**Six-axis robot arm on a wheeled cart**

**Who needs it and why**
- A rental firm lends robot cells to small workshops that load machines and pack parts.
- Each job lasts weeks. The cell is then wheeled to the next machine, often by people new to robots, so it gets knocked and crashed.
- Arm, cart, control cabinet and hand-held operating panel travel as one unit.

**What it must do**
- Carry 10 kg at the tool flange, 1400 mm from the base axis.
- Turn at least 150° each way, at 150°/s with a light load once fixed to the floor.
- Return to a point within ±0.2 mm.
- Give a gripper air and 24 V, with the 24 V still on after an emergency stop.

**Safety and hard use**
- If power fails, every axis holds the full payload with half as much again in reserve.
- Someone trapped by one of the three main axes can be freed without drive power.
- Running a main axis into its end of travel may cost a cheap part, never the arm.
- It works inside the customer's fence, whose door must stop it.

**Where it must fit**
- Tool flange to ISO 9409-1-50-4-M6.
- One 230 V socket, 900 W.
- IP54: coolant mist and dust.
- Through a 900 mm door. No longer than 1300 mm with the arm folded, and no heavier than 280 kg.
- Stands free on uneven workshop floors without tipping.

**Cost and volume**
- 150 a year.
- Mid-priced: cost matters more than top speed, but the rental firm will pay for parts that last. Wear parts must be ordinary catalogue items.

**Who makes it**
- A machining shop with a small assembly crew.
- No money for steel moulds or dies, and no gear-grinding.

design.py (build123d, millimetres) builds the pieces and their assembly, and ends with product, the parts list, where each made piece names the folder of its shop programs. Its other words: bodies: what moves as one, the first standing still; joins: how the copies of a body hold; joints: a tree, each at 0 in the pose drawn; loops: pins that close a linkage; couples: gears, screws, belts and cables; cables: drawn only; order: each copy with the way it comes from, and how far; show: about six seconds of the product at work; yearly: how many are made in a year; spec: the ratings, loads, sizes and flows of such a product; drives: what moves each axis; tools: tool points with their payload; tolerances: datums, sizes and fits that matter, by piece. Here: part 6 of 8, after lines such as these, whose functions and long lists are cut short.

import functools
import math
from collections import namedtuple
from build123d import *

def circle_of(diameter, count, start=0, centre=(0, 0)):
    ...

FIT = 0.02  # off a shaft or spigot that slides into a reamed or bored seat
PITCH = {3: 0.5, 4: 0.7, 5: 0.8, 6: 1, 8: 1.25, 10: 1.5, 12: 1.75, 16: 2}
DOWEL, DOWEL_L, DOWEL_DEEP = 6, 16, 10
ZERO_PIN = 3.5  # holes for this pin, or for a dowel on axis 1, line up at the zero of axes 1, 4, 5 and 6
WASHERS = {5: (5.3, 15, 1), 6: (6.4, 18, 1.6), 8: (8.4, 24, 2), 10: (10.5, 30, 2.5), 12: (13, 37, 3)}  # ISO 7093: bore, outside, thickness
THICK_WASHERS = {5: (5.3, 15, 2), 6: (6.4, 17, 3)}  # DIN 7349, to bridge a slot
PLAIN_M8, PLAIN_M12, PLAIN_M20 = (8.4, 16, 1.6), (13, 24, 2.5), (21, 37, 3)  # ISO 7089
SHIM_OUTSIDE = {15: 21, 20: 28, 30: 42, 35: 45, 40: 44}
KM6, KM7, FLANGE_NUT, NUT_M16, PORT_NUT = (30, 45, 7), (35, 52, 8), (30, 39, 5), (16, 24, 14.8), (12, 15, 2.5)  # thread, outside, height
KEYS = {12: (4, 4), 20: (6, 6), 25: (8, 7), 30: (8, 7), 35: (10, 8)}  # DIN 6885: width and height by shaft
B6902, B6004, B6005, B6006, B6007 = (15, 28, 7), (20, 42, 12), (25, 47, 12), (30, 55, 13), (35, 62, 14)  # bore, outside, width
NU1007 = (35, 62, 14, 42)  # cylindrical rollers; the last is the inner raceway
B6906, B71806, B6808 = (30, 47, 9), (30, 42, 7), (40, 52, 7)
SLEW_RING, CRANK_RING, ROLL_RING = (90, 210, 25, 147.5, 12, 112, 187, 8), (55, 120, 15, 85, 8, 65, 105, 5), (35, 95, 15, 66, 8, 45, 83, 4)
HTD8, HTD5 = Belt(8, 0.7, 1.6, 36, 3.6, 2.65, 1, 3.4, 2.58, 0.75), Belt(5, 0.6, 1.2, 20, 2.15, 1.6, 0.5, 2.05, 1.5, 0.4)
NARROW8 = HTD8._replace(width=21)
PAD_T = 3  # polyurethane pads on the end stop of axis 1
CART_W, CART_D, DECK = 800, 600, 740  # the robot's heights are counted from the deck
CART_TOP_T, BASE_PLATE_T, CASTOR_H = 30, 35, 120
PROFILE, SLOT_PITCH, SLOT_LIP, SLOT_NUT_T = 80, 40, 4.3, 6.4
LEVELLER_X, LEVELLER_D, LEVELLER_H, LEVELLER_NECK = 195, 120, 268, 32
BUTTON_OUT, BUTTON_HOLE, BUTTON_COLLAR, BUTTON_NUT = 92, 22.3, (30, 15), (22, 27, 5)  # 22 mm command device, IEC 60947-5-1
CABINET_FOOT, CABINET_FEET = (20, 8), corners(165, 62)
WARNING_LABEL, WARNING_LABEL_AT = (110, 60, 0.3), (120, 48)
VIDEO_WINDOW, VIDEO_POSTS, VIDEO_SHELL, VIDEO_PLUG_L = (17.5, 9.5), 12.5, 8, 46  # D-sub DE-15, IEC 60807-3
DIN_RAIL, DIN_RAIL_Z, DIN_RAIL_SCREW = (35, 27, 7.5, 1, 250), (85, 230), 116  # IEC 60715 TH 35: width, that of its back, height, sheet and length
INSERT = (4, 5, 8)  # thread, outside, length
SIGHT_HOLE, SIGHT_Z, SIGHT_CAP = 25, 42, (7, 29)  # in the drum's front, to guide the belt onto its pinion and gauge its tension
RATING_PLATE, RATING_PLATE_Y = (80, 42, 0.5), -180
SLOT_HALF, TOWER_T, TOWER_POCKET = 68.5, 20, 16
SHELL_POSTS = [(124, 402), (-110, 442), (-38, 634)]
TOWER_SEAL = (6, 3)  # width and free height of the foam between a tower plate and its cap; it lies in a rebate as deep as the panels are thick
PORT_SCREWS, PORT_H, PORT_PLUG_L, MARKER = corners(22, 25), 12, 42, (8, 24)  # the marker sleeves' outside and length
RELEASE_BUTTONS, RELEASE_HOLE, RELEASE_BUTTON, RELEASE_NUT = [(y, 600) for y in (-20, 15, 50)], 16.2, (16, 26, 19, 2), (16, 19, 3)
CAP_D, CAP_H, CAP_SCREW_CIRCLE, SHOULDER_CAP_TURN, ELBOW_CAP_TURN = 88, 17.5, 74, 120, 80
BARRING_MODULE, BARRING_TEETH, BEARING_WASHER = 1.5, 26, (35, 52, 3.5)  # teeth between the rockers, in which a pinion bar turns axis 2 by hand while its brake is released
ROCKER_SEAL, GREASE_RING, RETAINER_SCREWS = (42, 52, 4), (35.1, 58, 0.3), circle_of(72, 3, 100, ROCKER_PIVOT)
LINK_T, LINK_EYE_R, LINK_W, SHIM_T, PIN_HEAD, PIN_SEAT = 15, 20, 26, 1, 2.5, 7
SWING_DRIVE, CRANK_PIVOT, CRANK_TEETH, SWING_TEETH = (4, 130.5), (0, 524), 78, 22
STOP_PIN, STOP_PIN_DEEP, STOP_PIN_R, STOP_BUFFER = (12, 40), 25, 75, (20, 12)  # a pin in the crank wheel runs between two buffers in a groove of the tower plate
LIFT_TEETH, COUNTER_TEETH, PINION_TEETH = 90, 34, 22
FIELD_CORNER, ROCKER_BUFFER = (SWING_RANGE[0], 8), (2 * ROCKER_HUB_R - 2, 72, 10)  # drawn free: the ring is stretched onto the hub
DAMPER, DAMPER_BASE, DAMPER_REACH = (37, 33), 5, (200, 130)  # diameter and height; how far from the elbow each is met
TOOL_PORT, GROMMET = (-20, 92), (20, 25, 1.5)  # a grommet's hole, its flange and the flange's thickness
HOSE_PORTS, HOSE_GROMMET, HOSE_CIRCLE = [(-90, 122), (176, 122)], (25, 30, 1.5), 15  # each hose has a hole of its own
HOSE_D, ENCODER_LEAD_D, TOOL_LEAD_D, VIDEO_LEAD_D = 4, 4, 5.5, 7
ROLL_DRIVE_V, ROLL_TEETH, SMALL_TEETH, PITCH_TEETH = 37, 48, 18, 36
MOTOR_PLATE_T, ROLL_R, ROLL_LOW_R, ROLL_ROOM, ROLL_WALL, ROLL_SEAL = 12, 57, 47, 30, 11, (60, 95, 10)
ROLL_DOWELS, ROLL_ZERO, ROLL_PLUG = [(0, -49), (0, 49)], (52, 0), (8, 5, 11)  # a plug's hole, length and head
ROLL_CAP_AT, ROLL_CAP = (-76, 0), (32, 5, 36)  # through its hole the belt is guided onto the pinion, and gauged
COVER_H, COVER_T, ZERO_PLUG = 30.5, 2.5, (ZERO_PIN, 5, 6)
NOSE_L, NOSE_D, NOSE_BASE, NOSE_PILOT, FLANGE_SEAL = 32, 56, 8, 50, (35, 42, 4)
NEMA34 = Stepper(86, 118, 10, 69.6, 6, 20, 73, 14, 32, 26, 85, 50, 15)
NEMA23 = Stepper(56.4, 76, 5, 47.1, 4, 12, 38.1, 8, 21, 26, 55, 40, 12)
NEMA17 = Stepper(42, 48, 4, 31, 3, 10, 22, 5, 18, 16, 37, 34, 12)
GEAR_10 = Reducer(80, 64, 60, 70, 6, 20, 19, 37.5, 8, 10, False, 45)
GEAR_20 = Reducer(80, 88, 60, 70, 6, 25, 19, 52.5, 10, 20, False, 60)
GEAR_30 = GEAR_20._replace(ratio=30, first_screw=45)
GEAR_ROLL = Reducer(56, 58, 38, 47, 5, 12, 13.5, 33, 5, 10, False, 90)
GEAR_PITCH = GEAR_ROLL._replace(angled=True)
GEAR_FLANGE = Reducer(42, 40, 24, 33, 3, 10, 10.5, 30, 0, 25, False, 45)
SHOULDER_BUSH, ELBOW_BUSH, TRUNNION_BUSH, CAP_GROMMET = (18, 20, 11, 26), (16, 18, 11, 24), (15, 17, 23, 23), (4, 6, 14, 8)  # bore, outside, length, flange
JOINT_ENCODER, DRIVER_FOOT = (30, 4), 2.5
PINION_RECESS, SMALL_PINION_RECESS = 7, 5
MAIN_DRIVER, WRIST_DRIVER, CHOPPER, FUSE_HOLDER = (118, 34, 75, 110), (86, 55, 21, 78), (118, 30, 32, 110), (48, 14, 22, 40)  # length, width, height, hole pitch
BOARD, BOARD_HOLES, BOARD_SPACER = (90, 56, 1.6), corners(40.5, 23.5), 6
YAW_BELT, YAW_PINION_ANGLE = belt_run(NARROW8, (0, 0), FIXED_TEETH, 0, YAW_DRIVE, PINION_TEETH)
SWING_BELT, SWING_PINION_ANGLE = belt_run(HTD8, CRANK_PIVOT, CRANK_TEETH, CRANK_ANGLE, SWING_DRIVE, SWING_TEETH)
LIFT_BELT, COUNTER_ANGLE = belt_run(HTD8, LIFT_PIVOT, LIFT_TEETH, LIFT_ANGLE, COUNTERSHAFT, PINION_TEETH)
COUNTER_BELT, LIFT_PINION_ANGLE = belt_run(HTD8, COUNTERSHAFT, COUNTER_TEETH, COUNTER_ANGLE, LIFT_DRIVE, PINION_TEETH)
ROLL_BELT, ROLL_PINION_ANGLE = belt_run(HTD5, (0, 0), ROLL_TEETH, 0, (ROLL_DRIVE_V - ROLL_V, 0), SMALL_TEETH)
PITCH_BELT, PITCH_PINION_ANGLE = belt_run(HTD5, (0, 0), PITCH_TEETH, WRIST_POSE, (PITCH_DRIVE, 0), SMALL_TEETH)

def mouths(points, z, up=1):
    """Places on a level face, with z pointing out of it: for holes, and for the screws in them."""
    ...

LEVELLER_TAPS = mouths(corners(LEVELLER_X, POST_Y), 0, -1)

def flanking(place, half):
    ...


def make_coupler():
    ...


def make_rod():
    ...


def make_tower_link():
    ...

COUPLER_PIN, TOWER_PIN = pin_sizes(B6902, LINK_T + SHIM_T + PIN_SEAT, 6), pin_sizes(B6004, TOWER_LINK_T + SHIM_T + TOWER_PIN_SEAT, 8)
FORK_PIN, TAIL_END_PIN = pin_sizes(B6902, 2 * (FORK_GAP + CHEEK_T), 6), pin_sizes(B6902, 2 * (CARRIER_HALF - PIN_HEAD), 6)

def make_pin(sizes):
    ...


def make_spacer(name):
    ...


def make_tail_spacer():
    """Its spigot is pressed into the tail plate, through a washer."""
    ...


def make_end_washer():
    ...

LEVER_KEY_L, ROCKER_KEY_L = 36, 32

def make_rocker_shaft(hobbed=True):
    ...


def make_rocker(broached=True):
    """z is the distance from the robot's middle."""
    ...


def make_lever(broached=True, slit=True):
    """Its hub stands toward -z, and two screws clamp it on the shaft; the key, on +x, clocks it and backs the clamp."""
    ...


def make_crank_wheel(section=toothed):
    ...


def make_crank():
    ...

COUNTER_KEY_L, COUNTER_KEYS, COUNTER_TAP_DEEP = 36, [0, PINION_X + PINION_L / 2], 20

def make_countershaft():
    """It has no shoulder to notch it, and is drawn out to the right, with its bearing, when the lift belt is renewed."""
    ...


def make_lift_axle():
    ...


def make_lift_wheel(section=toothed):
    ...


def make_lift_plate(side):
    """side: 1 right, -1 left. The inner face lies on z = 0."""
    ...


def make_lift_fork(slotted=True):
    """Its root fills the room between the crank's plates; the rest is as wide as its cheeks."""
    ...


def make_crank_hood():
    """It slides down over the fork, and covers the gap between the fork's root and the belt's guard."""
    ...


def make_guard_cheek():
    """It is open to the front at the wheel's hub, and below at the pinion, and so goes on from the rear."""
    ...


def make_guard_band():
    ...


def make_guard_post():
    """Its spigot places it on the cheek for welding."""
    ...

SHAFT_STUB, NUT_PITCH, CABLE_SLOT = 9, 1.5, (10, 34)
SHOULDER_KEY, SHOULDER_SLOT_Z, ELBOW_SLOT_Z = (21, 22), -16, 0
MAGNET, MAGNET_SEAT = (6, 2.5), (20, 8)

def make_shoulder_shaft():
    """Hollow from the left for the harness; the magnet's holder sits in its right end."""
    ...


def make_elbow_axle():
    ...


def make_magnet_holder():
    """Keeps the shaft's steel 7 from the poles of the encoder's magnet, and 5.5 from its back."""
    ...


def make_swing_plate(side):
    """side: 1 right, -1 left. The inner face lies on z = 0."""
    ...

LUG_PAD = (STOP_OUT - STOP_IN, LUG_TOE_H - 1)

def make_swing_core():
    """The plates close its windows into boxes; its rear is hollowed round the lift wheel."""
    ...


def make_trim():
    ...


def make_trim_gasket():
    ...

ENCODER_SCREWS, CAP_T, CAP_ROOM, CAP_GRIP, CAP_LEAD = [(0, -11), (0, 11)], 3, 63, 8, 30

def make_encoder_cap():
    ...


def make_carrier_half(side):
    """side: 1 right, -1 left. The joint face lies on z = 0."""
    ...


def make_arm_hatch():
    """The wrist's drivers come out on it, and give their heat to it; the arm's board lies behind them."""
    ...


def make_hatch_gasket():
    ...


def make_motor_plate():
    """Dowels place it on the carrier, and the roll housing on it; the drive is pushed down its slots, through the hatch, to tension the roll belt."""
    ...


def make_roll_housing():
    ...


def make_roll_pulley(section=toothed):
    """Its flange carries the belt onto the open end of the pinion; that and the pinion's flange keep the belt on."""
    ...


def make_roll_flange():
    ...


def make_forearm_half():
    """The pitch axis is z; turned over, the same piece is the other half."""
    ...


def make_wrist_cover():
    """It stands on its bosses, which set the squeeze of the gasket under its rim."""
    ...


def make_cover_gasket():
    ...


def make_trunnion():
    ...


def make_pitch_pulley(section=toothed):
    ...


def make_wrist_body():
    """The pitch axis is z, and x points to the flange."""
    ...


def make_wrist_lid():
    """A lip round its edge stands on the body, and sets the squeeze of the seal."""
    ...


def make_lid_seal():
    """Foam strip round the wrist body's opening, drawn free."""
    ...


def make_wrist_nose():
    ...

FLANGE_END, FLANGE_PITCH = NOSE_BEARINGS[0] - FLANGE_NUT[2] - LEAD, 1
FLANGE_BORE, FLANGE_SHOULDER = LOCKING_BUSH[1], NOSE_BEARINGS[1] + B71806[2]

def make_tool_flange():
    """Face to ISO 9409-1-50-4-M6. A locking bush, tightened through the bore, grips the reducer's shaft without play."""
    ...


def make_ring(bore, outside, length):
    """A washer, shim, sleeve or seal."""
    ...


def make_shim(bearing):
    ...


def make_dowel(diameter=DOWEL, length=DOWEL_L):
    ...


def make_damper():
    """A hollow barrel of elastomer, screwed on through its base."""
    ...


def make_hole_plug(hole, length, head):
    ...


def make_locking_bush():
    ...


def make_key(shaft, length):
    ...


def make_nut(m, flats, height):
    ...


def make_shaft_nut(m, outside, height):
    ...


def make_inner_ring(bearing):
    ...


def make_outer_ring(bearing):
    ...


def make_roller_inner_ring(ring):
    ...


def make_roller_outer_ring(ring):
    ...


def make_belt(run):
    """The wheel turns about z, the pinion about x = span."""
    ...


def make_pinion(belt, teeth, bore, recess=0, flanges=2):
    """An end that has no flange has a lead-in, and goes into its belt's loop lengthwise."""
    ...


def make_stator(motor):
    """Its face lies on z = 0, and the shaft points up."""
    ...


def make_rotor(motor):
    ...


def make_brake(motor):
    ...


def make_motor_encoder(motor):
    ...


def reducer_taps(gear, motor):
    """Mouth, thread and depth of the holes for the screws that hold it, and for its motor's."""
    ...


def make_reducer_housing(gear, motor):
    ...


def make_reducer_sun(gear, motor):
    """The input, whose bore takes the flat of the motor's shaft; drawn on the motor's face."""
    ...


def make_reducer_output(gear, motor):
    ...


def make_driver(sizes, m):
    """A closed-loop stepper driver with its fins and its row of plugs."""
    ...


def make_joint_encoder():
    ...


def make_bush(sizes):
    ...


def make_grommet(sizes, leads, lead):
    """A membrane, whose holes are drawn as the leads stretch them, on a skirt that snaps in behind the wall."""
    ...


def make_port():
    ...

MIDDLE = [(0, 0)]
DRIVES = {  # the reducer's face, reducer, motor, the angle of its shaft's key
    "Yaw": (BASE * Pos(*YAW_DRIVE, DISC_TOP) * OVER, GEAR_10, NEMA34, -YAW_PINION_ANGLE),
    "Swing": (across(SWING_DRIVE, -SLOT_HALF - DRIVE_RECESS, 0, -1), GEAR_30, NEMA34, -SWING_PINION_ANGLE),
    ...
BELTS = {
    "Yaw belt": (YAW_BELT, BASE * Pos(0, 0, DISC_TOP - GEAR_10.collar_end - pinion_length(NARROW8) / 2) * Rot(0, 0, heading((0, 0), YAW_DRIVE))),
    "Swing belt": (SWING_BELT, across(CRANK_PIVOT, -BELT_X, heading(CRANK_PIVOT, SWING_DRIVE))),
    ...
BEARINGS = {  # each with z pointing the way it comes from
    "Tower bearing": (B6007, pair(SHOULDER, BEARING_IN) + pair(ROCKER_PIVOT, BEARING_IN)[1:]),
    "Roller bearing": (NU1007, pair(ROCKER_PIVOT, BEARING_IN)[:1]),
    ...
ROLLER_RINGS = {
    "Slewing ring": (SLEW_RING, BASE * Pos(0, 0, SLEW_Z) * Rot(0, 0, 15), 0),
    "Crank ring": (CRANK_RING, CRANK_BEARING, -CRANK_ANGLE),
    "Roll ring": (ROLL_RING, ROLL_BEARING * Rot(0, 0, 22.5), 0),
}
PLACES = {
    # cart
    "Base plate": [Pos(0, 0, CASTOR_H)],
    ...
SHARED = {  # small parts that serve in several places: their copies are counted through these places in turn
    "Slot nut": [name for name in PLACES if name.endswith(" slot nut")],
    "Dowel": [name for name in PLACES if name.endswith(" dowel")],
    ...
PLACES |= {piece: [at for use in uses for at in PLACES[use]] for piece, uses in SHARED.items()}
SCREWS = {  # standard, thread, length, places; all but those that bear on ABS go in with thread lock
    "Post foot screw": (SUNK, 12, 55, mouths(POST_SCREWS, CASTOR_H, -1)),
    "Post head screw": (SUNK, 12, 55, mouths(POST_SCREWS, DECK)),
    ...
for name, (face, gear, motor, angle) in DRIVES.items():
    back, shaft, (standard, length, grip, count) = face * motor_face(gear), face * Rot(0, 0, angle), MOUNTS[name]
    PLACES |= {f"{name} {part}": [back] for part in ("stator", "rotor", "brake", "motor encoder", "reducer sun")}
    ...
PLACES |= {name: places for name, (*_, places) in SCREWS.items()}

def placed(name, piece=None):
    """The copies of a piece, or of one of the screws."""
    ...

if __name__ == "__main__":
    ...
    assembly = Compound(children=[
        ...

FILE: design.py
        *placed("Small switch nut", make_nut(*RELEASE_NUT)),  # Small switch nut
        *placed("Crank wheel", make_crank_wheel()),  # Crank wheel
        *placed("Stop pin", make_dowel(STOP_PIN[0] + FIT, STOP_PIN[1])),  # Stop pin
        *placed("Stop buffer", make_ring(0, *STOP_BUFFER)),  # Stop buffer
        *placed("Crank", make_crank()),  # Crank
        *placed("Tower pin", make_pin(TOWER_PIN)),  # Tower pin
        *placed("Lever", make_lever()),  # Lever
        *placed("Lever spacer", make_spacer("lever")),  # Lever spacer
        *placed("Grease ring", make_ring(*GREASE_RING)),  # Grease ring
        *placed("Rocker shaft", make_rocker_shaft()),  # Rocker shaft
        *placed("Lever key", make_key(B6007[0], LEVER_KEY_L)),  # Lever key
        *placed("Rocker key", make_key(B6007[0], ROCKER_KEY_L)),  # Rocker key
        *placed("Rocker", make_rocker()),  # Rocker
        *placed("Rocker washer", make_ring(*BEARING_WASHER)),  # Rocker washer
        *placed("Rocker buffer", make_ring(*ROCKER_BUFFER)),  # Rocker buffer
        *placed("Rocker spacer", make_spacer("rocker")),  # Rocker spacer
        *placed("Rocker seal", make_ring(*ROCKER_SEAL)),  # Rocker seal
        *placed("Retainer washer", make_ring(*WASHERS[5])),  # Retainer washer
        *placed("End washer", make_end_washer()),  # End washer
        *placed("Coupler pin", make_pin(COUPLER_PIN)),  # Coupler pin
        *placed("Coupler shim", make_shim(B6902)),  # Coupler shim
        *placed("Tower link shim", make_shim(B6004)),  # Tower link shim
        *placed("Shoulder shaft", make_shoulder_shaft()),  # Shoulder shaft
        *placed("Shoulder key", make_key(B6007[0], SHOULDER_KEY[1])),  # Shoulder key
        *placed("Shoulder bush", make_bush(SHOULDER_BUSH)),  # Shoulder bush
        *placed("Shoulder spacer", make_spacer("shoulder")),  # Shoulder spacer
        *placed("Shoulder shim", make_shim(B6007)),  # Shoulder shim
        *placed("Shoulder nut", make_shaft_nut(*KM7)),  # Shoulder nut
        *placed("Swing core", make_swing_core()),  # Swing core
        *placed("Elbow damper", make_damper()),  # Elbow damper
        *placed("Left swing plate", make_swing_plate(-1)),  # Left swing plate
        *placed("Right swing plate", make_swing_plate(1)),  # Right swing plate
        *placed("Trim gasket", make_trim_gasket()),  # Trim gasket
        *placed("Trim", make_trim()),  # Trim
        *placed("Encoder cap", make_encoder_cap()),  # Encoder cap
        *placed("Cap grommet", make_bush(CAP_GROMMET)),  # Cap grommet
        *placed("Joint encoder", make_joint_encoder()),  # Joint encoder
        *placed("Magnet holder", make_magnet_holder()),  # Magnet holder
        *placed("Encoder magnet", make_ring(0, *MAGNET)),  # Encoder magnet
        *placed("Countershaft", make_countershaft()),  # Countershaft
        *placed("Countershaft key", make_key(B6006[0], COUNTER_KEY_L)),  # Countershaft key
        *placed("Countershaft pinion", make_pinion(HTD8, PINION_TEETH, B6006[0])),  # Countershaft pinion
        *placed("Countershaft spacer", make_spacer("counter")),  # Countershaft spacer
        *placed("Countershaft shim", make_shim(B6006)),  # Countershaft shim
        *placed("Pulley spacer", make_spacer("pulley")),  # Pulley spacer
        *placed("Countershaft pulley", make_pinion(HTD8, COUNTER_TEETH, B6006[0], flanges=0)),  # Countershaft pulley
        *placed("Countershaft washer", make_ring(*WASHERS[12])),  # Countershaft washer
        *placed("Lift axle", make_lift_axle()),  # Lift axle
        *placed("Axle washer", make_ring(*PLAIN_M12)),  # Axle washer
        *placed("Lift wheel", make_lift_wheel()),  # Lift wheel
        *placed("Wheel spacer", make_spacer("wheel")),  # Wheel spacer
        *placed("Axle sleeve", make_spacer("sleeve")),  # Axle sleeve
        *placed("Axle collar", make_spacer("collar")),  # Axle collar
        *placed("Left lift plate", make_lift_plate(-1)),  # Left lift plate
        *placed("Right lift plate", make_lift_plate(1)),  # Right lift plate
        *placed("Lift fork", make_lift_fork()),  # Lift fork
        *placed("Crank hood", make_crank_hood()),  # Crank hood
        *placed("Guard band", make_guard_band()),  # Guard band
        *placed("Guard cheek", make_guard_cheek()),  # Guard cheek
        *placed("Guard post", make_guard_post()),  # Guard post
        *placed("Fork pin", make_pin(FORK_PIN)),  # Fork pin
        *placed("Tail pin", make_pin(TAIL_END_PIN)),  # Tail pin
        *placed("Rod shim", make_shim(B6902)),  # Rod shim
        *placed("Tail spacer", make_tail_spacer()),  # Tail spacer
        *placed("Tail washer", make_ring(*PLAIN_M20)),  # Tail washer
        *placed("Pin washer", make_ring(*WASHERS[6])),  # Pin washer
        *placed("Elbow axle", make_elbow_axle()),  # Elbow axle
        *placed("Elbow bush", make_bush(ELBOW_BUSH)),  # Elbow bush
        *placed("Elbow spacer", make_spacer("elbow")),  # Elbow spacer
        *placed("Elbow nut", make_shaft_nut(*KM6)),  # Elbow nut
        *placed("Left carrier half", make_carrier_half(-1)),  # Left carrier half
        *placed("Right carrier half", make_carrier_half(1)),  # Right carrier half
        *placed("Arm hatch", make_arm_hatch()),  # Arm hatch
        *placed("Hatch gasket", make_hatch_gasket()),  # Hatch gasket
        *placed("Wrist driver", make_driver(WRIST_DRIVER, 3)),  # Wrist driver
        *placed("Tool socket", make_port()),  # Tool socket
        *placed("Grommet", make_grommet(GROMMET, MIDDLE, TOOL_LEAD_D)),  # Grommet
        *placed("Hose grommet", make_grommet(HOSE_GROMMET, circle_of(HOSE_CIRCLE, 6), HOSE_D)),  # Hose grommet
        *placed("Motor plate", make_motor_plate()),  # Motor plate
        *placed("Roll housing", make_roll_housing()),  # Roll housing
        *placed("Roll plug", make_hole_plug(*ROLL_PLUG)),  # Roll plug
        *placed("Roll cap", make_hole_plug(*ROLL_CAP)),  # Roll cap
        *placed("Roll pulley", make_roll_pulley()),  # Roll pulley
        *placed("Roll seal", make_ring(*ROLL_SEAL)),  # Roll seal
        *placed("Roll flange", make_roll_flange()),  # Roll flange
        *placed("Forearm half", make_forearm_half()),  # Forearm half
        *placed("Wrist cover", make_wrist_cover()),  # Wrist cover
        *placed("Cover gasket", make_cover_gasket()),  # Cover gasket
        *placed("Zero plug", make_hole_plug(*ZERO_PLUG)),  # Zero plug
        *placed("Pitch pulley", make_pitch_pulley()),  # Pitch pulley
        *placed("Trunnion", make_trunnion()),  # Trunnion
        *placed("Trunnion shim", make_shim(B6808)),  # Trunnion shim
        *placed("Trunnion bush", make_bush(TRUNNION_BUSH)),  # Trunnion bush
        *placed("Wrist body", make_wrist_body()),  # Wrist body
        *placed("Wrist lid", make_wrist_lid()),  # Wrist lid
        *placed("Lid seal", make_lid_seal()),  # Lid seal
        *placed("Wrist nose", make_wrist_nose()),  # Wrist nose
        *placed("Flange seal", make_ring(*FLANGE_SEAL)),  # Flange seal
        *placed("Tool flange", make_tool_flange()),  # Tool flange
        *placed("Flange spacer", make_spacer("flange")),  # Flange spacer
        *placed("Flange nut", make_shaft_nut(*FLANGE_NUT)),  # Flange nut
        *placed("Locking bush", make_locking_bush()),  # Locking bush
        *placed("Flange cap", make_ring(0, FLANGE_BORE, 4)),  # Flange cap
        *placed("Yaw belt", make_belt(YAW_BELT)),  # Yaw belt
        *placed("Swing belt", make_belt(SWING_BELT)),  # Swing belt
        *placed("Counter belt", make_belt(COUNTER_BELT)),  # Counter belt
        *placed("Lift belt", make_belt(LIFT_BELT)),  # Lift belt
        *placed("Roll belt", make_belt(ROLL_BELT)),  # Roll belt
        *placed("Pitch belt", make_belt(PITCH_BELT)),  # Pitch belt
        *placed("Tower bearing inner ring", make_inner_ring(B6007)),  # Tower bearing inner ring
        *placed("Tower bearing outer ring", make_outer_ring(B6007)),  # Tower bearing outer ring
        *placed("Roller bearing inner ring", make_inner_ring(NU1007)),  # Roller bearing inner ring
        *placed("Roller bearing outer ring", make_outer_ring(NU1007)),  # Roller bearing outer ring
        *placed("Countershaft bearing inner ring", make_inner_ring(B6006)),  # Countershaft bearing inner ring
        *placed("Countershaft bearing outer ring", make_outer_ring(B6006)),  # Countershaft bearing outer ring
        *placed("Lift bearing inner ring", make_inner_ring(B6005)),  # Lift bearing inner ring
        *placed("Lift bearing outer ring", make_outer_ring(B6005)),  # Lift bearing outer ring
        *placed("Elbow bearing inner ring", make_inner_ring(B6906)),  # Elbow bearing inner ring
        *placed("Elbow bearing outer ring", make_outer_ring(B6906)),  # Elbow bearing outer ring
        *placed("Pitch bearing inner ring", make_inner_ring(B6808)),  # Pitch bearing inner ring
        *placed("Pitch bearing outer ring", make_outer_ring(B6808)),  # Pitch bearing outer ring
        *placed("Flange bearing inner ring", make_inner_ring(B71806)),  # Flange bearing inner ring
        *placed("Flange bearing outer ring", make_outer_ring(B71806)),  # Flange bearing outer ring
        *placed("Coupler bearing inner ring", make_inner_ring(B6902)),  # Coupler bearing inner ring
        *placed("Coupler bearing outer ring", make_outer_ring(B6902)),  # Coupler bearing outer ring
        *placed("Rod bearing inner ring", make_inner_ring(B6902)),  # Rod bearing inner ring
        *placed("Rod bearing outer ring", make_outer_ring(B6902)),  # Rod bearing outer ring
        *placed("Tower link bearing inner ring", make_inner_ring(B6004)),  # Tower link bearing inner ring
        *placed("Tower link bearing outer ring", make_outer_ring(B6004)),  # Tower link bearing outer ring
        *placed("Slewing ring inner", make_roller_inner_ring(SLEW_RING)),  # Slewing ring inner
        *placed("Slewing ring outer", make_roller_outer_ring(SLEW_RING)),  # Slewing ring outer
        *placed("Crank ring inner", make_roller_inner_ring(CRANK_RING)),  # Crank ring inner
        *placed("Crank ring outer", make_roller_outer_ring(CRANK_RING)),  # Crank ring outer
        *placed("Roll ring inner", make_roller_inner_ring(ROLL_RING)),  # Roll ring inner
        *placed("Roll ring outer", make_roller_outer_ring(ROLL_RING)),  # Roll ring outer
        *placed("Coupler", make_coupler()),  # Coupler
        *placed("Rod", make_rod()),  # Rod
        *placed("Tower link", make_tower_link()),  # Tower link
        *placed("Coupler bearing shim", make_shim(B6902)),  # Coupler bearing shim
        *placed("Rod bearing shim", make_shim(B6902)),  # Rod bearing shim
        *placed("Yaw stator", make_stator(NEMA34)),  # Yaw stator
        *placed("Yaw rotor", make_rotor(NEMA34)),  # Yaw rotor
        *placed("Yaw motor encoder", make_motor_encoder(NEMA34)),  # Yaw motor encoder
        *placed("Yaw reducer sun", make_reducer_sun(GEAR_10, NEMA34)),  # Yaw reducer sun
        *placed("Yaw brake", make_brake(NEMA34)),  # Yaw brake
        *placed("Yaw reducer housing", make_reducer_housing(GEAR_10, NEMA34)),  # Yaw reducer housing
        *placed("Yaw reducer output", make_reducer_output(GEAR_10, NEMA34)),  # Yaw reducer output
        *placed("Yaw pinion", make_pinion(NARROW8, PINION_TEETH, GEAR_10.shaft, PINION_RECESS, flanges=1)),  # Yaw pinion
        *placed("Yaw pinion washer", make_ring(*WASHERS[GEAR_10.end_screw])),  # Yaw pinion washer
        *placed("Swing stator", make_stator(NEMA34)),  # Swing stator
        *placed("Swing rotor", make_rotor(NEMA34)),  # Swing rotor
        *placed("Swing motor encoder", make_motor_encoder(NEMA34)),  # Swing motor encoder
        *placed("Swing reducer sun", make_reducer_sun(GEAR_30, NEMA34)),  # Swing reducer sun
        *placed("Swing brake", make_brake(NEMA34)),  # Swing brake
        *placed("Swing reducer housing", make_reducer_housing(GEAR_30, NEMA34)),  # Swing reducer housing
        *placed("Swing reducer output", make_reducer_output(GEAR_30, NEMA34)),  # Swing reducer output
        *placed("Swing pinion", make_pinion(HTD8, SWING_TEETH, GEAR_30.shaft, PINION_RECESS)),  # Swing pinion
        *placed("Swing pinion washer", make_ring(*WASHERS[GEAR_30.end_screw])),  # Swing pinion washer
        *placed("Swing reducer washer", make_ring(*THICK_WASHERS[GEAR_30.screw])),  # Swing reducer washer
        *placed("Lift stator", make_stator(NEMA34)),  # Lift stator
        *placed("Lift rotor", make_rotor(NEMA34)),  # Lift rotor
        *placed("Lift motor encoder", make_motor_encoder(NEMA34)),  # Lift motor encoder
        *placed("Lift reducer sun", make_reducer_sun(GEAR_20, NEMA34)),  # Lift reducer sun
        *placed("Lift brake", make_brake(NEMA34)),  # Lift brake
        *placed("Lift reducer housing", make_reducer_housing(GEAR_20, NEMA34)),  # Lift reducer housing
        *placed("Lift reducer output", make_reducer_output(GEAR_20, NEMA34)),  # Lift reducer output
        *placed("Lift pinion", make_pinion(HTD8, PINION_TEETH, GEAR_20.shaft, PINION_RECESS)),  # Lift pinion
        *placed("Lift pinion washer", make_ring(*WASHERS[GEAR_20.end_screw])),  # Lift pinion washer
        *placed("Lift reducer washer", make_ring(*THICK_WASHERS[GEAR_20.screw])),  # Lift reducer washer
        *placed("Roll stator", make_stator(NEMA23)),  # Roll stator
        *placed("Roll rotor", make_rotor(NEMA23)),  # Roll rotor
        *placed("Roll motor encoder", make_motor_encoder(NEMA23)),  # Roll motor encoder
        *placed("Roll reducer sun", make_reducer_sun(GEAR_ROLL, NEMA23)),  # Roll reducer sun
        *placed("Roll brake", make_brake(NEMA23)),  # Roll brake
        *placed("Roll reducer housing", make_reducer_housing(GEAR_ROLL, NEMA23)),  # Roll reducer housing
        *placed("Roll reducer output", make_reducer_output(GEAR_ROLL, NEMA23)),  # Roll reducer output
        *placed("Roll pinion", make_pinion(HTD5, SMALL_TEETH, GEAR_ROLL.shaft, SMALL_PINION_RECESS, flanges=1)),  # Roll pinion
        *placed("Roll pinion washer", make_ring(*WASHERS[GEAR_ROLL.end_screw])),  # Roll pinion washer
        *placed("Roll reducer washer", make_ring(*THICK_WASHERS[GEAR_ROLL.screw])),  # Roll reducer washer
        *placed("Pitch stator", make_stator(NEMA23)),  # Pitch stator
        *placed("Pitch rotor", make_rotor(NEMA23)),  # Pitch rotor
        *placed("Pitch motor encoder", make_motor_encoder(NEMA23)),  # Pitch motor encoder
        *placed("Pitch reducer sun", make_reducer_sun(GEAR_PITCH, NEMA23)),  # Pitch reducer sun
        *placed("Pitch brake", make_brake(NEMA23)),  # Pitch brake
        *placed("Pitch reducer housing", make_reducer_housing(GEAR_PITCH, NEMA23)),  # Pitch reducer housing
        *placed("Pitch reducer output", make_reducer_output(GEAR_PITCH, NEMA23)),  # Pitch reducer output
        *placed("Pitch pinion", make_pinion(HTD5, SMALL_TEETH, GEAR_PITCH.shaft, SMALL_PINION_RECESS)),  # Pitch pinion
        *placed("Pitch pinion washer", make_ring(*WASHERS[GEAR_PITCH.end_screw])),  # Pitch pinion washer
        *placed("Pitch reducer washer", make_ring(*THICK_WASHERS[GEAR_PITCH.screw])),  # Pitch reducer washer
        *placed("Flange stator", make_stator(NEMA17)),  # Flange stator
        *placed("Flange rotor", make_rotor(NEMA17)),  # Flange rotor
        *placed("Flange motor encoder", make_motor_encoder(NEMA17)),  # Flange motor encoder
        *placed("Flange reducer sun", make_reducer_sun(GEAR_FLANGE, NEMA17)),  # Flange reducer sun
        *placed("Flange brake", make_brake(NEMA17)),  # Flange brake
        *placed("Flange reducer housing", make_reducer_housing(GEAR_FLANGE, NEMA17)),  # Flange reducer housing
        *placed("Flange reducer output", make_reducer_output(GEAR_FLANGE, NEMA17)),  # Flange reducer output
        *placed("Post foot screw"),  # Post foot screw
        *placed("Post head screw"),  # Post head screw
        *placed("Low rail screw"),  # Low rail screw
        *placed("Top rail screw"),  # Top rail screw
        *placed("Outrigger screw"),  # Outrigger screw
        *placed("Strut screw"),  # Strut screw
        *placed("Bracket screw"),  # Bracket screw
        *placed("Cabinet screw"),  # Cabinet screw
        *placed("Inlet screw"),  # Inlet screw
        *placed("Bezel screw"),  # Bezel screw
        *placed("Holder screw"),  # Holder screw
        *placed("Shelf screw"),  # Shelf screw
        *placed("Handle screw"),  # Handle screw
        *placed("Foot bolt"),  # Foot bolt
        *placed("Shield screw"),  # Shield screw
        *placed("Stop bar screw"),  # Stop bar screw
        *placed("Stop lug screw"),  # Stop lug screw
        *placed("Socket screw"),  # Socket screw
        *placed("Slewing ring screw"),  # Slewing ring screw
        *placed("Disc screw"),  # Disc screw
        *placed("Beam screw"),  # Beam screw
        *placed("Tower screw"),  # Tower screw
        *placed("Yaw plate screw"),  # Yaw plate screw
        *placed("Yaw jack screw"),  # Yaw jack screw
        *placed("Belt cam screw"),  # Belt cam screw
        *placed("Tie screw"),  # Tie screw
        *placed("Floor screw"),  # Floor screw
        *placed("Floor block screw"),  # Floor block screw
        *placed("Guard screw"),  # Guard screw
        *placed("Main driver screw"),  # Main driver screw
        *placed("Fuse holder screw"),  # Fuse holder screw
        *placed("Tower board screw"),  # Tower board screw
        *placed("Panel screw"),  # Panel screw
        *placed("Tower cap screw"),  # Tower cap screw
        *placed("Port plate screw"),  # Port plate screw
        *placed("Shell screw"),  # Shell screw
        *placed("Shell seam screw"),  # Shell seam screw
        *placed("Crank ring screw"),  # Crank ring screw
        *placed("Crank wheel screw"),  # Crank wheel screw
        *placed("Crank screw"),  # Crank screw
        *placed("Tower pin screw"),  # Tower pin screw
        *placed("Rocker shaft screw"),  # Rocker shaft screw
        *placed("Retainer screw"),  # Retainer screw
        *placed("Lever clamp screw"),  # Lever clamp screw
        *placed("Coupler pin screw"),  # Coupler pin screw
        *placed("Swing screw"),  # Swing screw
        *placed("Trim screw"),  # Trim screw
        *placed("Encoder cap screw"),  # Encoder cap screw
        *placed("Encoder screw"),  # Encoder screw
        *placed("Countershaft screw"),  # Countershaft screw
        *placed("Hood screw"),  # Hood screw
        *placed("Damper screw"),  # Damper screw
        *placed("Lift axle screw"),  # Lift axle screw
        *placed("Lift plate screw"),  # Lift plate screw
        *placed("Lift fork screw"),  # Lift fork screw
        *placed("Rod pin screw"),  # Rod pin screw
        *placed("Carrier screw"),  # Carrier screw
        *placed("Hatch screw"),  # Hatch screw
        *placed("Wrist driver screw"),  # Wrist driver screw
        *placed("Arm board screw"),  # Arm board screw
        *placed("Motor plate screw"),  # Motor plate screw
        *placed("Roll housing screw"),  # Roll housing screw
        *placed("Roll ring screw"),  # Roll ring screw
        *placed("Roll pulley screw"),  # Roll pulley screw
        *placed("Roll flange screw"),  # Roll flange screw
        *placed("Spigot screw"),  # Spigot screw
        *placed("Forearm screw"),  # Forearm screw
        *placed("Pitch jack screw"),  # Pitch jack screw
        *placed("Wrist cover screw"),  # Wrist cover screw
        *placed("Trunnion screw"),  # Trunnion screw
        *placed("Wrist lid screw"),  # Wrist lid screw
        *placed("Wrist nose screw"),  # Wrist nose screw
        *placed("Yaw motor screw"),  # Yaw motor screw
        *placed("Yaw reducer screw"),  # Yaw reducer screw
        *placed("Yaw pinion screw"),  # Yaw pinion screw
        *placed("Swing motor screw"),  # Swing motor screw
        *placed("Swing reducer screw"),  # Swing reducer screw
        *placed("Swing pinion screw"),  # Swing pinion screw
        *placed("Lift motor screw"),  # Lift motor screw
        *placed("Lift reducer screw"),  # Lift reducer screw
        *placed("Lift pinion screw"),  # Lift pinion screw
        *placed("Roll motor screw"),  # Roll motor screw
        *placed("Roll reducer screw"),  # Roll reducer screw
        *placed("Roll pinion screw"),  # Roll pinion screw
        *placed("Pitch motor screw"),  # Pitch motor screw
        *placed("Pitch reducer screw"),  # Pitch reducer screw
        *placed("Pitch pinion screw"),  # Pitch pinion screw
        *placed("Flange motor screw"),  # Flange motor screw
        *placed("Flange reducer screw"),  # Flange reducer screw
    ])

# ---------------------------------------------------------------- pieces

ALUMINIUM, STRONG, SHEET, STEEL, STAINLESS = "aluminium 6061-T6", "aluminium 7075-T6", "aluminium 5052-H32", "steel C45", "stainless steel 303"
TURQUOISE, BLACK, HARD, POWDER, BLACK_POWDER, BRIGHT = "#14819b paint", "#27282c anodised", "#5c5d58 anodised", "#2b2b30 paint", "#17181a paint", "aluminium"
MADE = {
    ("aluminium 6063-T6", BRIGHT): ["Post", "Low rail", "Top rail", "Side rail", "Outrigger"],
    (ALUMINIUM, BRIGHT): ["Base plate", "Cart top", "Outrigger spacer", "Slewing hub", "Base beam", "Cross tie", "Trunnion", "Magnet holder"],
    (ALUMINIUM, HARD): ["Fixed pulley", "Crank wheel", "Lift wheel", "Roll pulley", "Pitch pulley"],
    (ALUMINIUM, BLACK): ["Turret disc", "Left tower plate", "Right tower plate", "Swing core", "Left swing plate", "Right swing plate", "Left lift plate", "Right lift plate", "Lift fork", "Floor block", "Holder block", "Holder jaw", "Axle sleeve", "Tail spacer",
                         "Left carrier half", "Right carrier half", "Arm hatch", "Motor plate", "Roll housing", "Roll flange", "Forearm half", "Wrist body", "Wrist nose", "Encoder cap"],
    (STRONG, BLACK): ["Crank", "Tower link", "Lever", "Rocker", "Coupler", "Rod"],
    (STRONG, BRIGHT): ["Yaw plate", "Belt cam", "Shell post"],
    ("aluminium A356", POWDER): ["Foot"],
    (ALUMINIUM, POWDER): ["Guard post"],
    (SHEET, BRIGHT): ["Strut", "Button shelf", "Cable shield"],
    (SHEET, POWDER): ["Slot floor", "Rear panel", "Front panel", "Left tower cap", "Right tower cap", "Port plate", "Guard band", "Guard cheek"],
    (SHEET, BLACK_POWDER): ["Cabinet tray", "Cabinet cover", "Pendant bezel", "Pendant holder"],
    (STEEL, "nickel"): ["Shoulder shaft", "Rocker shaft", "Lift axle", "Elbow axle", "Tower pin", "Coupler pin", "Fork pin", "Tail pin", "Tool flange", "Stop lug"],
    ("structural steel S355", "nickel"): ["Stop bar"],
    ("alloy steel 42CrMo4", "blackened steel"): ["Countershaft"],
    (STEEL, "blackened steel"): ["Countershaft spacer"],
    (STAINLESS, "stainless steel"): ["Shoulder spacer", "Rocker spacer", "Lever spacer", "Elbow spacer", "Pulley spacer", "Wheel spacer", "Axle collar", "End washer", "Flange spacer"],
    ("ABS", TURQUOISE): ["Left shell", "Right shell", "Trim"],
    ("PA12", "black plastic"): ["Wrist cover", "Wrist lid", "Crank hood", "Pendant case"],
    ("rubber EPDM", "black rubber"): ["Trim gasket", "Hatch gasket"],
    ("foam", "black rubber"): ["Shell gasket", "Cover gasket"],
    ("FR4", "green plastic"): ["Brake board"],
}


def thread(at, m, length, male=False, pitch=None):
    """A thread that runs from a place against its z."""
    return {"male": male, "d": m, "pitch": pitch or PITCH[m], "from": list(at.position), "to": list((at * Pos(0, 0, -length)).position)}


def bought(name, material, finish, grams, *threads, **words):
    return {"bought": name, "material": material, "finish": finish, "grams": grams, **({"threads": list(threads)} if threads else {}), **words}


def standoff(m, length):
    return bought(f"hexagon standoff M{m} x {length}, male and female", "brass", "nickel", length / 4, thread(Pos(), m, 2 * m, True), thread(Pos(0, 0, length), m, min(length - 1, 2 * m)))


def washer(m):
    return bought(f"large or penny washer ISO7093 M{m}, {WASHERS[m][1]} x {WASHERS[m][2]}, zinc steel", "mild steel", "zinc steel", round(0.0055 * WASHERS[m][1] ** 2 * WASHERS[m][2], 1))


def thick_washer(m):
    return bought("thick washer DIN 7349 M{}, {} x {} x {}, 200 HV, zinc steel".format(m, *THICK_WASHERS[m]), "steel", "zinc steel", round(0.0054 * THICK_WASHERS[m][1] ** 2 * THICK_WASHERS[m][2], 1))


def shim(bearing, kind="DIN 988"):
    return bought(f"shim ring {bearing[0]} x {SHIM_OUTSIDE[bearing[0]]} x {SHIM_T}, steel, {kind}", "mild steel", "steel", round(0.0061 * (SHIM_OUTSIDE[bearing[0]] ** 2 - bearing[0] ** 2), 1))


def pad(length, width):
    return bought(f"polyurethane buffer strip {length} x {width} x {PAD_T}, 90 Shore A", "TPU", "black rubber", round(0.0012 * length * width * PAD_T, 1))


def key(shaft, length):
    return bought(f"parallel key DIN6885 A {KEYS[shaft][0]} x {KEYS[shaft][1]} x {length}, steel C45", STEEL, "steel", round(0.0072 * math.prod(KEYS[shaft]) * length))


def pulley(belt, teeth, bore, grams, material=STEEL, flanges=2):
    sides = ("no flanges", "one flange", "two flanges")[flanges]
    return bought(f"timing pulley HTD {belt.pitch}M, {teeth} teeth, {belt.width} mm belt, {sides}, bore {bore}, keyway, {material}", material, "blackened steel" if material == STEEL else HARD, grams)


def bush(sizes):
    return bought("flanged plastic bush {} x {} x {}, flange {}".format(*sizes), "POM", "black plastic", 1)


CASTOR, LEVELLER, HANDLE = "swivel castor with brake, 100 x 32 nylon, stem M12 x 20, 150 kg", "levelling foot M16 x 225, base 120 with anchor holes, 1000 kg", "tubular machine handle 350, angled legs"
M12_SOCKET = bought("circular connector M12 A, 8 pins, panel, female, 30 V, 2 A, IP67", "brass", "nickel", 16, thread(Pos(), 12, 12, True, 1))
PANEL_FLAP = bought("self-adhesive V-flap sealing strip for gaps to 8, EPDM, by the metre", "rubber EPDM", "black rubber", 12)
START_BUTTON, SPIRIT_LEVEL = "push button 22 mm, stainless, normally open, 24 V 2 A, IP65", "self-adhesive spirit level 52 x 12"
CABLE_HOLDER = bought("self-adhesive cable holder 28 x 12", "PA6", "black plastic", 6)
MAINS_CORD, VIDEO_LEAD = "mains cord H05VV-F 3 x 1.0, with moulded plugs CEE 7/7 and IEC 60320 C13, 250 V 10 A", "VGA lead with moulded plugs D-sub DE-15 and a ferrite"
EMERGENCY_STOP = "emergency stop 16 mm, head 30, latching, turn to release, two contacts normally closed and positively opened, 24 V 2 A, IP65"
ROBOT_CONNECTOR = "industrial connector size 3A, {} keyed insert, 12 x 10 A and earth, IP65"
PIECES = {
    **{name: {"folder": name.lower().replace(" ", "_"), "material": material, "finish": finish} for (material, finish), names in MADE.items() for name in names},
    **{name: {"bought": f"{standard} M{m}x{length}"} for name, (standard, m, length, _) in SCREWS.items()},
    "Dowel": {"bought": f"ISO2338 {DOWEL}x{DOWEL_L}"},
    "Stop pin": bought("hardened dowel pin ISO 8734, {} m6 x {}".format(*STOP_PIN), "bearing steel", "ground steel", 35),
    "Stop buffer": bought("polyurethane buffer {} x {}, 55 Shore D".format(*STOP_BUFFER), "TPU", "black rubber", 4.5), "Lug pad": pad(*LUG_PAD),

    "Rocker buffer": bought("polyurethane buffer ring {} x {} x {}, 95 Shore A".format(*ROCKER_BUFFER), "TPU", "black rubber", 19),
    "Rocker washer": bought("bearing washer LS 3552, {} x {} x {}, hardened and ground".format(*BEARING_WASHER), "bearing steel", "ground steel", 32),
    "Elbow damper": bought("axial profile damper {} x {}, co-polyester elastomer, stroke 16, 65 J a stroke, for M6".format(*DAMPER), "TPU", "black rubber", 23),
    **{name: shim(B6902) for name in ("Coupler shim", "Coupler bearing shim", "Rod shim", "Rod bearing shim")},
    "Tower link shim": shim(B6004), "Shoulder shim": shim(B6007), "Countershaft shim": shim(B6006),
    "Trunnion shim": shim(B6808, "narrow, for inner rings"),
    "Yaw plate washer": {"bought": "ISO7089 M8"}, "Foot washer": {"bought": "ISO7089 M12"}, "Axle washer": {"bought": "ISO7089 M12"}, "Tail washer": {"bought": "ISO7089 M20"},
    "Slot nut": bought("slide-in groove nut 8 with spring ball, M8, 22 long", "mild steel", "zinc steel", 12.6, thread(Pos(0, 0, 1.2), 8, SLOT_NUT_T + 1.2)),
    "Level holder": bought(SPIRIT_LEVEL, "PA6", "black plastic", 3), "Level vial": bought(SPIRIT_LEVEL, "PMMA", "#b9cf3c plastic", 1.5),
    "Rating plate": bought("self-adhesive rating plate {} x {} x {}".format(*RATING_PLATE), "aluminium", "#8fb4cf anodised", 4.5),
    "Angle bracket": bought("ribbed die-cast angle bracket 40 x 40 for profile, slot 8", "zinc", "zinc", 145),
    "Start button": bought(START_BUTTON, "stainless steel 304", "stainless steel", 45, thread(Pos(), BUTTON_NUT[0], 16, True, 1)),
    "Start button cap": bought(START_BUTTON, "PC", "blue plastic", 2),
    "Large switch nut": bought("hex lock nut M22x1, 27 across flats, 5 high", "brass", "nickel", 10, thread(Pos(0, 0, BUTTON_NUT[2]), BUTTON_NUT[0], BUTTON_NUT[2], pitch=1)),
    "Castor fork": bought(CASTOR, "mild steel", "zinc steel", 420, thread(Pos(0, 0, 20), 12, 20, True)),
    "Castor wheel": bought(CASTOR, "PA6", "light grey plastic", 170),
    "Levelling foot base": bought(LEVELLER, "PA6", "black plastic", 160),
    "Levelling foot stud": bought(LEVELLER, "mild steel", "zinc steel", 410, thread(Pos(0, 0, LEVELLER_H), 16, LEVELLER_H - LEVELLER_NECK - 11, True)),
    "Levelling nut": {"bought": "ISO4032 M16"},
    "Handle": bought(HANDLE, "aluminium", "black paint", 420),
    "Handle cap": bought(HANDLE, "PA6", "light grey plastic", 2),
    **dict.fromkeys(("Foot socket", "Robot socket"), bought(ROBOT_CONNECTOR.format("bulkhead housing with"), "zinc", "light grey paint", 60)),
    **dict.fromkeys(("Foot plug", "Robot plug"), bought(ROBOT_CONNECTOR.format("hood with lever, gland and"), "zinc", "light grey paint", 85)),
    "Clinch nut": {"bought": "CLINCH M4"}, "Cabinet foot": {"bought": "FOOT {}x{}".format(*CABINET_FOOT)},
    "Cabinet nut": {"bought": "ISO4032 M4"}, "Inlet nut": {"bought": "ISO4032 M3"},
    "Pendant insert": {"bought": "INSERT M{0}x{2}".format(*INSERT)},
    "Warning label": bought("self-adhesive warning label {} x {}".format(*WARNING_LABEL), "PVC", "#d9a514 plastic", 2.5),
    "DIN rail": bought(f"DIN rail TH 35 x 7.5, {DIN_RAIL[4]} long, drilled", "mild steel", "zinc steel", 90),
    "Drive supply": bought("power supply with DIN rail clip, 230 V to 48 V, 600 W, current limited to 12.5 A", "aluminium", "aluminium", 1900),
    "Control supply": bought("power supply with DIN rail clip, 230 V to 24 V 10 A, 240 W", "aluminium", "aluminium", 900),
    "Terminal block": bought("terminals with DIN rail clip, three-tier for line, neutral and earth, 4 mm2, with fuse terminals 16 A for 48 V, and 6.3 A, 4 A and 1 A for 24 V", "PA6", "light grey plastic", 110),
    "Control computer": bought("fanless computer with DIN rail clip, 24 V 1.5 A, CANopen, VGA, USB, 8 inputs and 8 outputs", "aluminium", "dark grey paint", 800),
    "Safety relay": bought("safety relay with DIN rail clip, for emergency stop, guard door and enabling switch, two channels, delayed contacts 24 V 6 A, PL e", "PA6", "yellow plastic", 320),
    "Contactor": bought("contactor with DIN rail clip, mirror contact, coil 24 V DC with suppressor, 3 poles, 25 A at 60 V DC", "PA6", "light grey plastic", 480),
    "Filter fan": bought("filter fan 108 x 108, 24 V 0.15 A, 25 m3/h, IP54", "ABS", "black plastic", 150),
    "Exit filter": bought("exit filter 108 x 108, IP54", "ABS", "black plastic", 50),
    "Mains inlet": bought("mains inlet IEC 60320 C14, screw flange, with line filter and fuse 6.3 A slow, 250 V 10 A", "PA6", "black plastic", 45),
    "Inlet plug": bought(MAINS_CORD, "PVC", "black plastic", 30), "Wall plug": bought(MAINS_CORD, "PVC", "black plastic", 45),
    "Main switch": bought("rotary main switch 22 mm, two poles, 250 V 16 A, IP65", "PA6", "black plastic", 40, thread(Pos(), BUTTON_NUT[0], 16, True, 1)),
    "Control socket": bought("circular connector M12, 12 pins, panel, female, coded for its lead, 30 V, 1.5 A, IP67", "brass", "nickel", 16, thread(Pos(), 12, 12, True, 1)),
    "Control plug": bought("moulded cable plug M12, 12 pins, straight, coded for its socket, 30 V, 1.5 A, IP67", "TPU", "black plastic", 18),
    "Video socket": bought("D-sub DE-15 panel socket, threaded M3", "mild steel", "nickel", 8, *(thread(at, 3, 4) for at in flanking(Pos(), VIDEO_POSTS))),
    "Video plug": bought(VIDEO_LEAD, "PVC", "#27408f plastic", 25), "Ferrite": bought(VIDEO_LEAD, "PVC", "black plastic", 18),
    "Display": bought("open-frame touch display 13.3 inch, 24 V 0.5 A, VGA and USB, with bonding tape round its glass", "glass", "#0d0f12 plastic", 620),
    "Emergency stop": bought(EMERGENCY_STOP, "PA6", "black plastic", 12, thread(Pos(), RELEASE_BUTTON[0], 12, True, 1)), "Emergency stop head": bought(EMERGENCY_STOP, "PA6", "#d8352a plastic", 8),
    "Enabling switch": bought("enabling switch 16 mm, three positions, two channels, 24 V 1 A, IP65", "PA6", "black plastic", 9, thread(Pos(), RELEASE_BUTTON[0], 12, True, 1)),
    "Foot seal": bought("lip seal profile 4 x 6 for slewing rings, NBR, by the metre", "rubber NBR", "black rubber", 22),
    "Main driver": bought("closed-loop stepper driver 24 to 80 V, 10 A peak, CANopen, open-collector brake output", "aluminium", "black paint", 300),
    "Wrist driver": bought("closed-loop stepper driver 24 to 80 V, 4 A peak, CANopen, open-collector brake output", "aluminium", "black paint", 100),
    "Chopper": bought("brake chopper for a 48 V rail, on at 56 V, with 4.7 ohm resistor, 650 W for 1 s, 30 W mean", "aluminium", "black paint", 140),
    "Fuse holder": bought("fuse holder with cover and terminals, fuse 5 x 20, 6.3 A slow, 125 V DC", "PA6", "black plastic", 12),
    "Standoff": standoff(3, BOARD_SPACER),
    "Port": M12_SOCKET, "Tool socket": M12_SOCKET,
    "Socket nut": bought("hex lock nut M12x1, 15 across flats, 2.5 high", "brass", "nickel", 2, thread(Pos(0, 0, PORT_NUT[2]), 12, PORT_NUT[2], pitch=1)),
    "Rear panel seal": PANEL_FLAP, "Front panel seal": PANEL_FLAP,
    "Cap seal": bought("self-adhesive closed-cell foam strip 6 x 4, EPDM, by the metre", "foam", "black rubber", 1),
    "Tower seal": bought("self-adhesive closed-cell foam strip {} x {}, EPDM, by the metre".format(*TOWER_SEAL), "foam", "black rubber", 0.7),
    "Floor seal": bought("self-adhesive closed-cell foam strip 3 x 2, EPDM, by the metre", "foam", "black rubber", 0.3),
    "Seam seal": bought("self-adhesive closed-cell foam strip 14 x 2, EPDM, by the metre", "foam", "black rubber", 0.4),
    "Sight cap": bought(f"blanking plug for a {SIGHT_HOLE} mm hole, EPDM", "rubber EPDM", "black rubber", 5),
    "Roll plug": bought(f"blanking plug for an {ROLL_PLUG[0]} mm hole, EPDM", "rubber EPDM", "black rubber", 0.4),
    "Roll cap": bought(f"blanking plug for a {ROLL_CAP[0]} mm hole, EPDM", "rubber EPDM", "black rubber", 6),
    "Zero plug": bought(f"blanking plug for a {ZERO_PIN} mm hole, EPDM", "rubber EPDM", "black rubber", 0.1),
    "Lid seal": bought("self-adhesive closed-cell foam strip 6 x 3, EPDM, by the metre", "foam", "black rubber", 1),
    "Shoulder bush": bush(SHOULDER_BUSH), "Elbow bush": bush(ELBOW_BUSH), "Trunnion bush": bush(TRUNNION_BUSH),
    "Port plug": bought("moulded cable plug M12 A, 8 pins, straight, 30 V, 2 A, IP67", "TPU", "black plastic", 18),
    "Hose clip": CABLE_HOLDER, "Harness clip": CABLE_HOLDER,
    "Cable tie": bought("cable tie 7.6 x 250, natural", "PA6", "white plastic", 3),
    **{f"{name} lead marker": bought(f"clip-on marker sleeve for a {d} mm lead, {MARKER[1]} long", "TPU", "light grey plastic", 1) for name, d in (("Encoder", ENCODER_LEAD_D), ("Tool", TOOL_LEAD_D))},
    "Cap grommet": bought("sleeve grommet {} x {} x {}, flange {}, EPDM".format(*CAP_GROMMET), "rubber EPDM", "black rubber", 0.3),
    "Grommet": bought("membrane grommet for a 20 mm hole, leads of 4 to 10 mm, IP67", "rubber EPDM", "black rubber", 3),
    "Hose grommet": bought("multiple grommet for a 25 mm hole, six leads of 4 mm, IP65", "rubber EPDM", "black rubber", 4),
    "Release button": bought("push button 16 mm, flat head, hold to run, two poles normally open, 24 V 2 A, IP65", "stainless steel 304", "black paint", 14, thread(Pos(), RELEASE_BUTTON[0], 12, True, 1)),
    "Small switch nut": bought("hex lock nut M16x1, 19 across flats, 3 high", "brass", "nickel", 3, thread(Pos(0, 0, RELEASE_NUT[2]), RELEASE_NUT[0], RELEASE_NUT[2], pitch=1)),
    "Lever key": key(B6007[0], LEVER_KEY_L), "Rocker key": key(B6007[0], ROCKER_KEY_L), "Shoulder key": key(B6007[0], SHOULDER_KEY[1]), "Countershaft key": key(B6006[0], COUNTER_KEY_L),
    "Shoulder nut": bought("self-locking shaft nut KM7, M35 x 1.5", STEEL, "blackened steel", 58, thread(Pos(0, 0, KM7[2]), KM7[0], KM7[2], pitch=NUT_PITCH)),
    "Elbow nut": bought("self-locking shaft nut KM6, M30 x 1.5", STEEL, "blackened steel", 41, thread(Pos(0, 0, KM6[2]), KM6[0], KM6[2], pitch=NUT_PITCH)),
    "Joint encoder": bought("absolute magnetic encoder module, 17 bit, 5 V, SSI, with brass inserts", "PA6", "black plastic", 6, *(thread(at, 3, JOINT_ENCODER[1]) for at in mouths(ENCODER_SCREWS, 0))),
    "Encoder magnet": bought("diametric magnet 6 x 2.5", "neodymium", "nickel", 0.5),
    "Countershaft pinion": pulley(HTD8, PINION_TEETH, B6006[0], 430), "Countershaft pulley": pulley(HTD8, COUNTER_TEETH, B6006[0], 490, STRONG, 0),
    "Countershaft washer": washer(12), "Retainer washer": washer(5), "Pin washer": washer(6), "Shell washer": washer(6),
    "Roll seal": bought("rotary shaft seal 60 x 95 x 10, NBR", "rubber NBR", "black rubber", 60),
    "Rocker seal": bought("rotary shaft seal 42 x 52 x 4, NBR", "rubber NBR", "black rubber", 4),
    "Grease ring": bought("sheet-steel grease sealing ring for a 35 x 62 bearing, 58 x 0.3, sealing on the outer ring", "mild steel", "zinc steel", 4),
    "Flange seal": bought("rotary shaft seal 35 x 42 x 4, NBR", "rubber NBR", "black rubber", 3),
    "Flange cap": bought("sealing cap 20 x 4, NBR", "rubber NBR", "black rubber", 2),
    "Flange nut": bought("self-locking thin shaft nut M30 x 1, 39 x 5", STEEL, "blackened steel", 17, thread(Pos(0, 0, FLANGE_NUT[2]), FLANGE_NUT[0], FLANGE_NUT[2], pitch=FLANGE_PITCH)),
    "Locking bush": bought("keyless locking bush 10 x 20, clamped by four screws, 19 N m", STEEL, "steel", 27),
}
for name in ("Foot bolt", "Post head screw", "Top rail screw", "Shelf screw", "Bracket screw"):
    PIECES[name]["finish"] = "zinc steel"
PIECES["Shell post"]["threads"] = [thread(Pos(0, 0, -2), 6, 8, True)]
PIECES["Base plate"]["threads"] = [thread(at, 16, BASE_PLATE_T) for at in LEVELLER_TAPS]
for name, side in (("Left tower plate", -1), ("Right tower plate", 1)):
    PIECES[name]["threads"] = [thread(at, 6, 12) for at in mouths(SHELL_POSTS, side * TOWER_T, side)]
for name in ("Shell seam screw", "Tower cap screw", "Hood screw", "Floor screw", "Floor block screw", "Cabinet screw", "Bezel screw", "Holder screw", "Swing screw", "Lift plate screw", "Lift fork screw", "Carrier screw", "Encoder cap screw", "Encoder screw"):
    PIECES[name]["finish"] = "blackened steel"
BELT_PULL = {HTD8: 5.9, NARROW8: 3.4, HTD5: 1.2}  # kN, on the teeth in mesh
for name, ((belt, big, small, span, _), _) in BELTS.items():
    teeth = round((2 * span + math.pi * (big + small) + (big - small) ** 2 / span) / belt.pitch)
    label = f"high-torque timing belt HTD {belt.pitch}M, {belt.width} wide, endless, {teeth * belt.pitch} long, {teeth} teeth, cast polyurethane with carbon cords, working pull {BELT_PULL[belt]} kN"
    PIECES[name] = bought(label, "TPU", "black rubber", round(teeth * belt.width * belt.pitch ** 2 / 1700), flexible=True)
BEARING_NAMES = {B6902: ("BEARING 6902", 16), B6004: ("BEARING 6004", 69), B6005: ("BEARING 6005", 80), B6006: ("ball bearing 6006-2RS, 30 x 55 x 13", 116),
                 B6007: ("ball bearing 6007-2RS, 35 x 62 x 14", 155), NU1007: ("cylindrical roller bearing NU 1007, 35 x 62 x 14, static 38 kN, greased", 160),
                 B6906: ("ball bearing 6906-2RS, 30 x 47 x 9", 50), B6808: ("ball bearing 6808-2RS, 40 x 52 x 7", 33), B71806: ("angular contact ball bearing 71806, 30 x 42 x 7", 26)}
for name, (bearing, _) in BEARINGS.items():
    label, grams = BEARING_NAMES[bearing]
    PIECES |= {f"{name} {ring} ring": bought(label, "bearing steel", "ground steel", round(share * grams)) for ring, share in (("inner", 0.35), ("outer", 0.65))}
for (name, (ring, *_)), (kilonewtons, outer, inner) in zip(ROLLER_RINGS.items(), ((76.8, 3041, 1859), (29.5, 640, 360), (22.3, 400, 220))):
    label = f"bolted crossed roller bearing {ring[0]} x {ring[1]} x {ring[2]}, static {kilonewtons} kN"
    PIECES[f"{name} outer"] = bought(label, "bearing steel", "ground steel", outer)
    PIECES[f"{name} inner"] = bought(label, "bearing steel", "ground steel", inner, *(thread(at, ring[7], ring[2]) for at in mouths(circle_of(ring[5], ring[4]), ring[2])))
MOTOR_NAMES = {  # name, grams of stator, rotor, brake and encoder
    NEMA34: ("NEMA 34 stepper motor 86 x 118, 8.5 N m, 9.5 A, with permanent-magnet power-off brake 5 N m 24 V and multi-turn absolute encoder", 2700, 1100, 550, 60),
    NEMA23: ("NEMA 23 stepper motor 56 x 76, 1.9 N m, 3 A, with permanent-magnet power-off brake 2 N m 24 V and multi-turn absolute encoder", 750, 300, 300, 40),
    NEMA17: ("NEMA 17 stepper motor 42 x 48, 0.55 N m, 1.7 A, with permanent-magnet power-off brake 0.6 N m 24 V and multi-turn absolute encoder", 270, 100, 130, 22),
}
REDUCER_GRAMS = {GEAR_10: 2100, GEAR_20: 2600, GEAR_30: 2600, GEAR_ROLL: 750, GEAR_PITCH: 1000, GEAR_FLANGE: 330}
OUTPUT_BEARINGS = {GEAR_10: ", output bearings for 4 kN", **dict.fromkeys((GEAR_20, GEAR_30), ", 200 N m peak, tapered roller output bearings for 6 kN"),
                   **dict.fromkeys((GEAR_ROLL, GEAR_PITCH), ", output bearings for 1.5 kN")}
PINIONS = {"Yaw": (NARROW8, PINION_TEETH, 330, 1), "Swing": (HTD8, SWING_TEETH, 470, 2), "Lift": (HTD8, PINION_TEETH, 470, 2),  # belt, teeth, grams, flanges
           "Roll": (HTD5, SMALL_TEETH, 73, 1), "Pitch": (HTD5, SMALL_TEETH, 76, 2)}
for name, (_, gear, motor, _) in DRIVES.items():
    label, *grams = MOTOR_NAMES[motor]
    looks = (("stator", "steel", "black paint"), ("rotor", "steel", "steel"), ("brake", "steel", "zinc steel"), ("motor encoder", "PA6", "black plastic"))
    PIECES |= {f"{name} {part}": bought(label, material, finish, mass) for (part, material, finish), mass in zip(looks, grams)}
    label, mass = f"{'right-angle ' * gear.angled}low-backlash planetary gearbox {gear.diameter}, {gear.ratio}:1{OUTPUT_BEARINGS.get(gear, '')}", REDUCER_GRAMS[gear]
    PIECES[f"{name} reducer housing"] = bought(label, "steel", "dark grey paint", round(0.66 * mass), *(thread(*tap) for tap in reducer_taps(gear, motor)))
    PIECES[f"{name} reducer output"] = bought(label, "steel", "steel", round(0.31 * mass), *(thread(Pos(0, 0, gear.shaft_end), m, 2.4 * m) for m in [gear.end_screw] if m))
    PIECES[f"{name} reducer sun"] = bought(label, "steel", "steel", round(0.03 * mass))
    if name in PINIONS:
        belt, teeth, grams, flanges = PINIONS[name]
        PIECES[f"{name} pinion"] = pulley(belt, teeth, gear.shaft, grams, flanges=flanges)
        PIECES[f"{name} pinion washer"] = washer(gear.end_screw)
    if f"{name} reducer washer" in PLACES:
        PIECES[f"{name} reducer washer"] = thick_washer(gear.screw)

# ---------------------------------------------------------------- what moves as one


def place_of(copy):
    name, number = copy.rsplit("-", 1)
    return PLACES[name][int(number) - 1]


def axis_of(at):
    return [round(c, 6) for c in Plane(at).z_dir]


def copies_of(name):
    """The copies that stand in the places of a name; with a number after the name, the one in that place."""
    if name not in PLACES:
        name, number = name.rsplit("-", 1)
        return [copies_of(name)[int(number) - 1]]
    piece, before = next(((piece, uses[:uses.index(name)]) for piece, uses in SHARED.items() if name in uses), (name, []))
    return [f"{piece}-{sum(len(PLACES[use]) for use in before) + k + 1}" for k in range(len(PLACES[name]))]


def each(*names, side=0, way=0, at=()):
    """Copies by name: those on one side, those that point one way, or those on the pivots at these points of the side view."""
    copies = [copy for name in names for copy in copies_of(name)]
    return [c for c in copies if side * place_of(c).position.X >= 0 and way * axis_of(place_of(c))[0] >= 0
            and (not at or any(math.dist(list(place_of(c).position)[1:], (y, DECK + z)) < CAP_D / 2 + 1 for y, z in at))]


def fixed_parts(drive):
    return each(*(name for part in ("stator", "brake", "motor encoder", "reducer housing", "motor screw", "reducer washer", "reducer screw") if (name := f"{drive} {part}") in PLACES))


COUPLER_JOINT = ("Coupler pin", "Coupler pin screw", "Coupler shim", "Coupler bearing shim", "Coupler bearing inner ring")
TOWER_JOINT = ("Tower pin", "Tower pin screw", "Tower link shim", "Tower link bearing inner ring")
ROD_JOINT = ("Rod shim", "Rod bearing shim", "Rod bearing inner ring", "Pin washer", "Rod pin screw")
CAP_PARTS = ("Encoder cap", "Cap grommet", "Cap dowel", "Joint encoder", "Encoder screw", "Encoder cap screw")
BODIES = {
    "frame": each("Cart top", "Foot"),
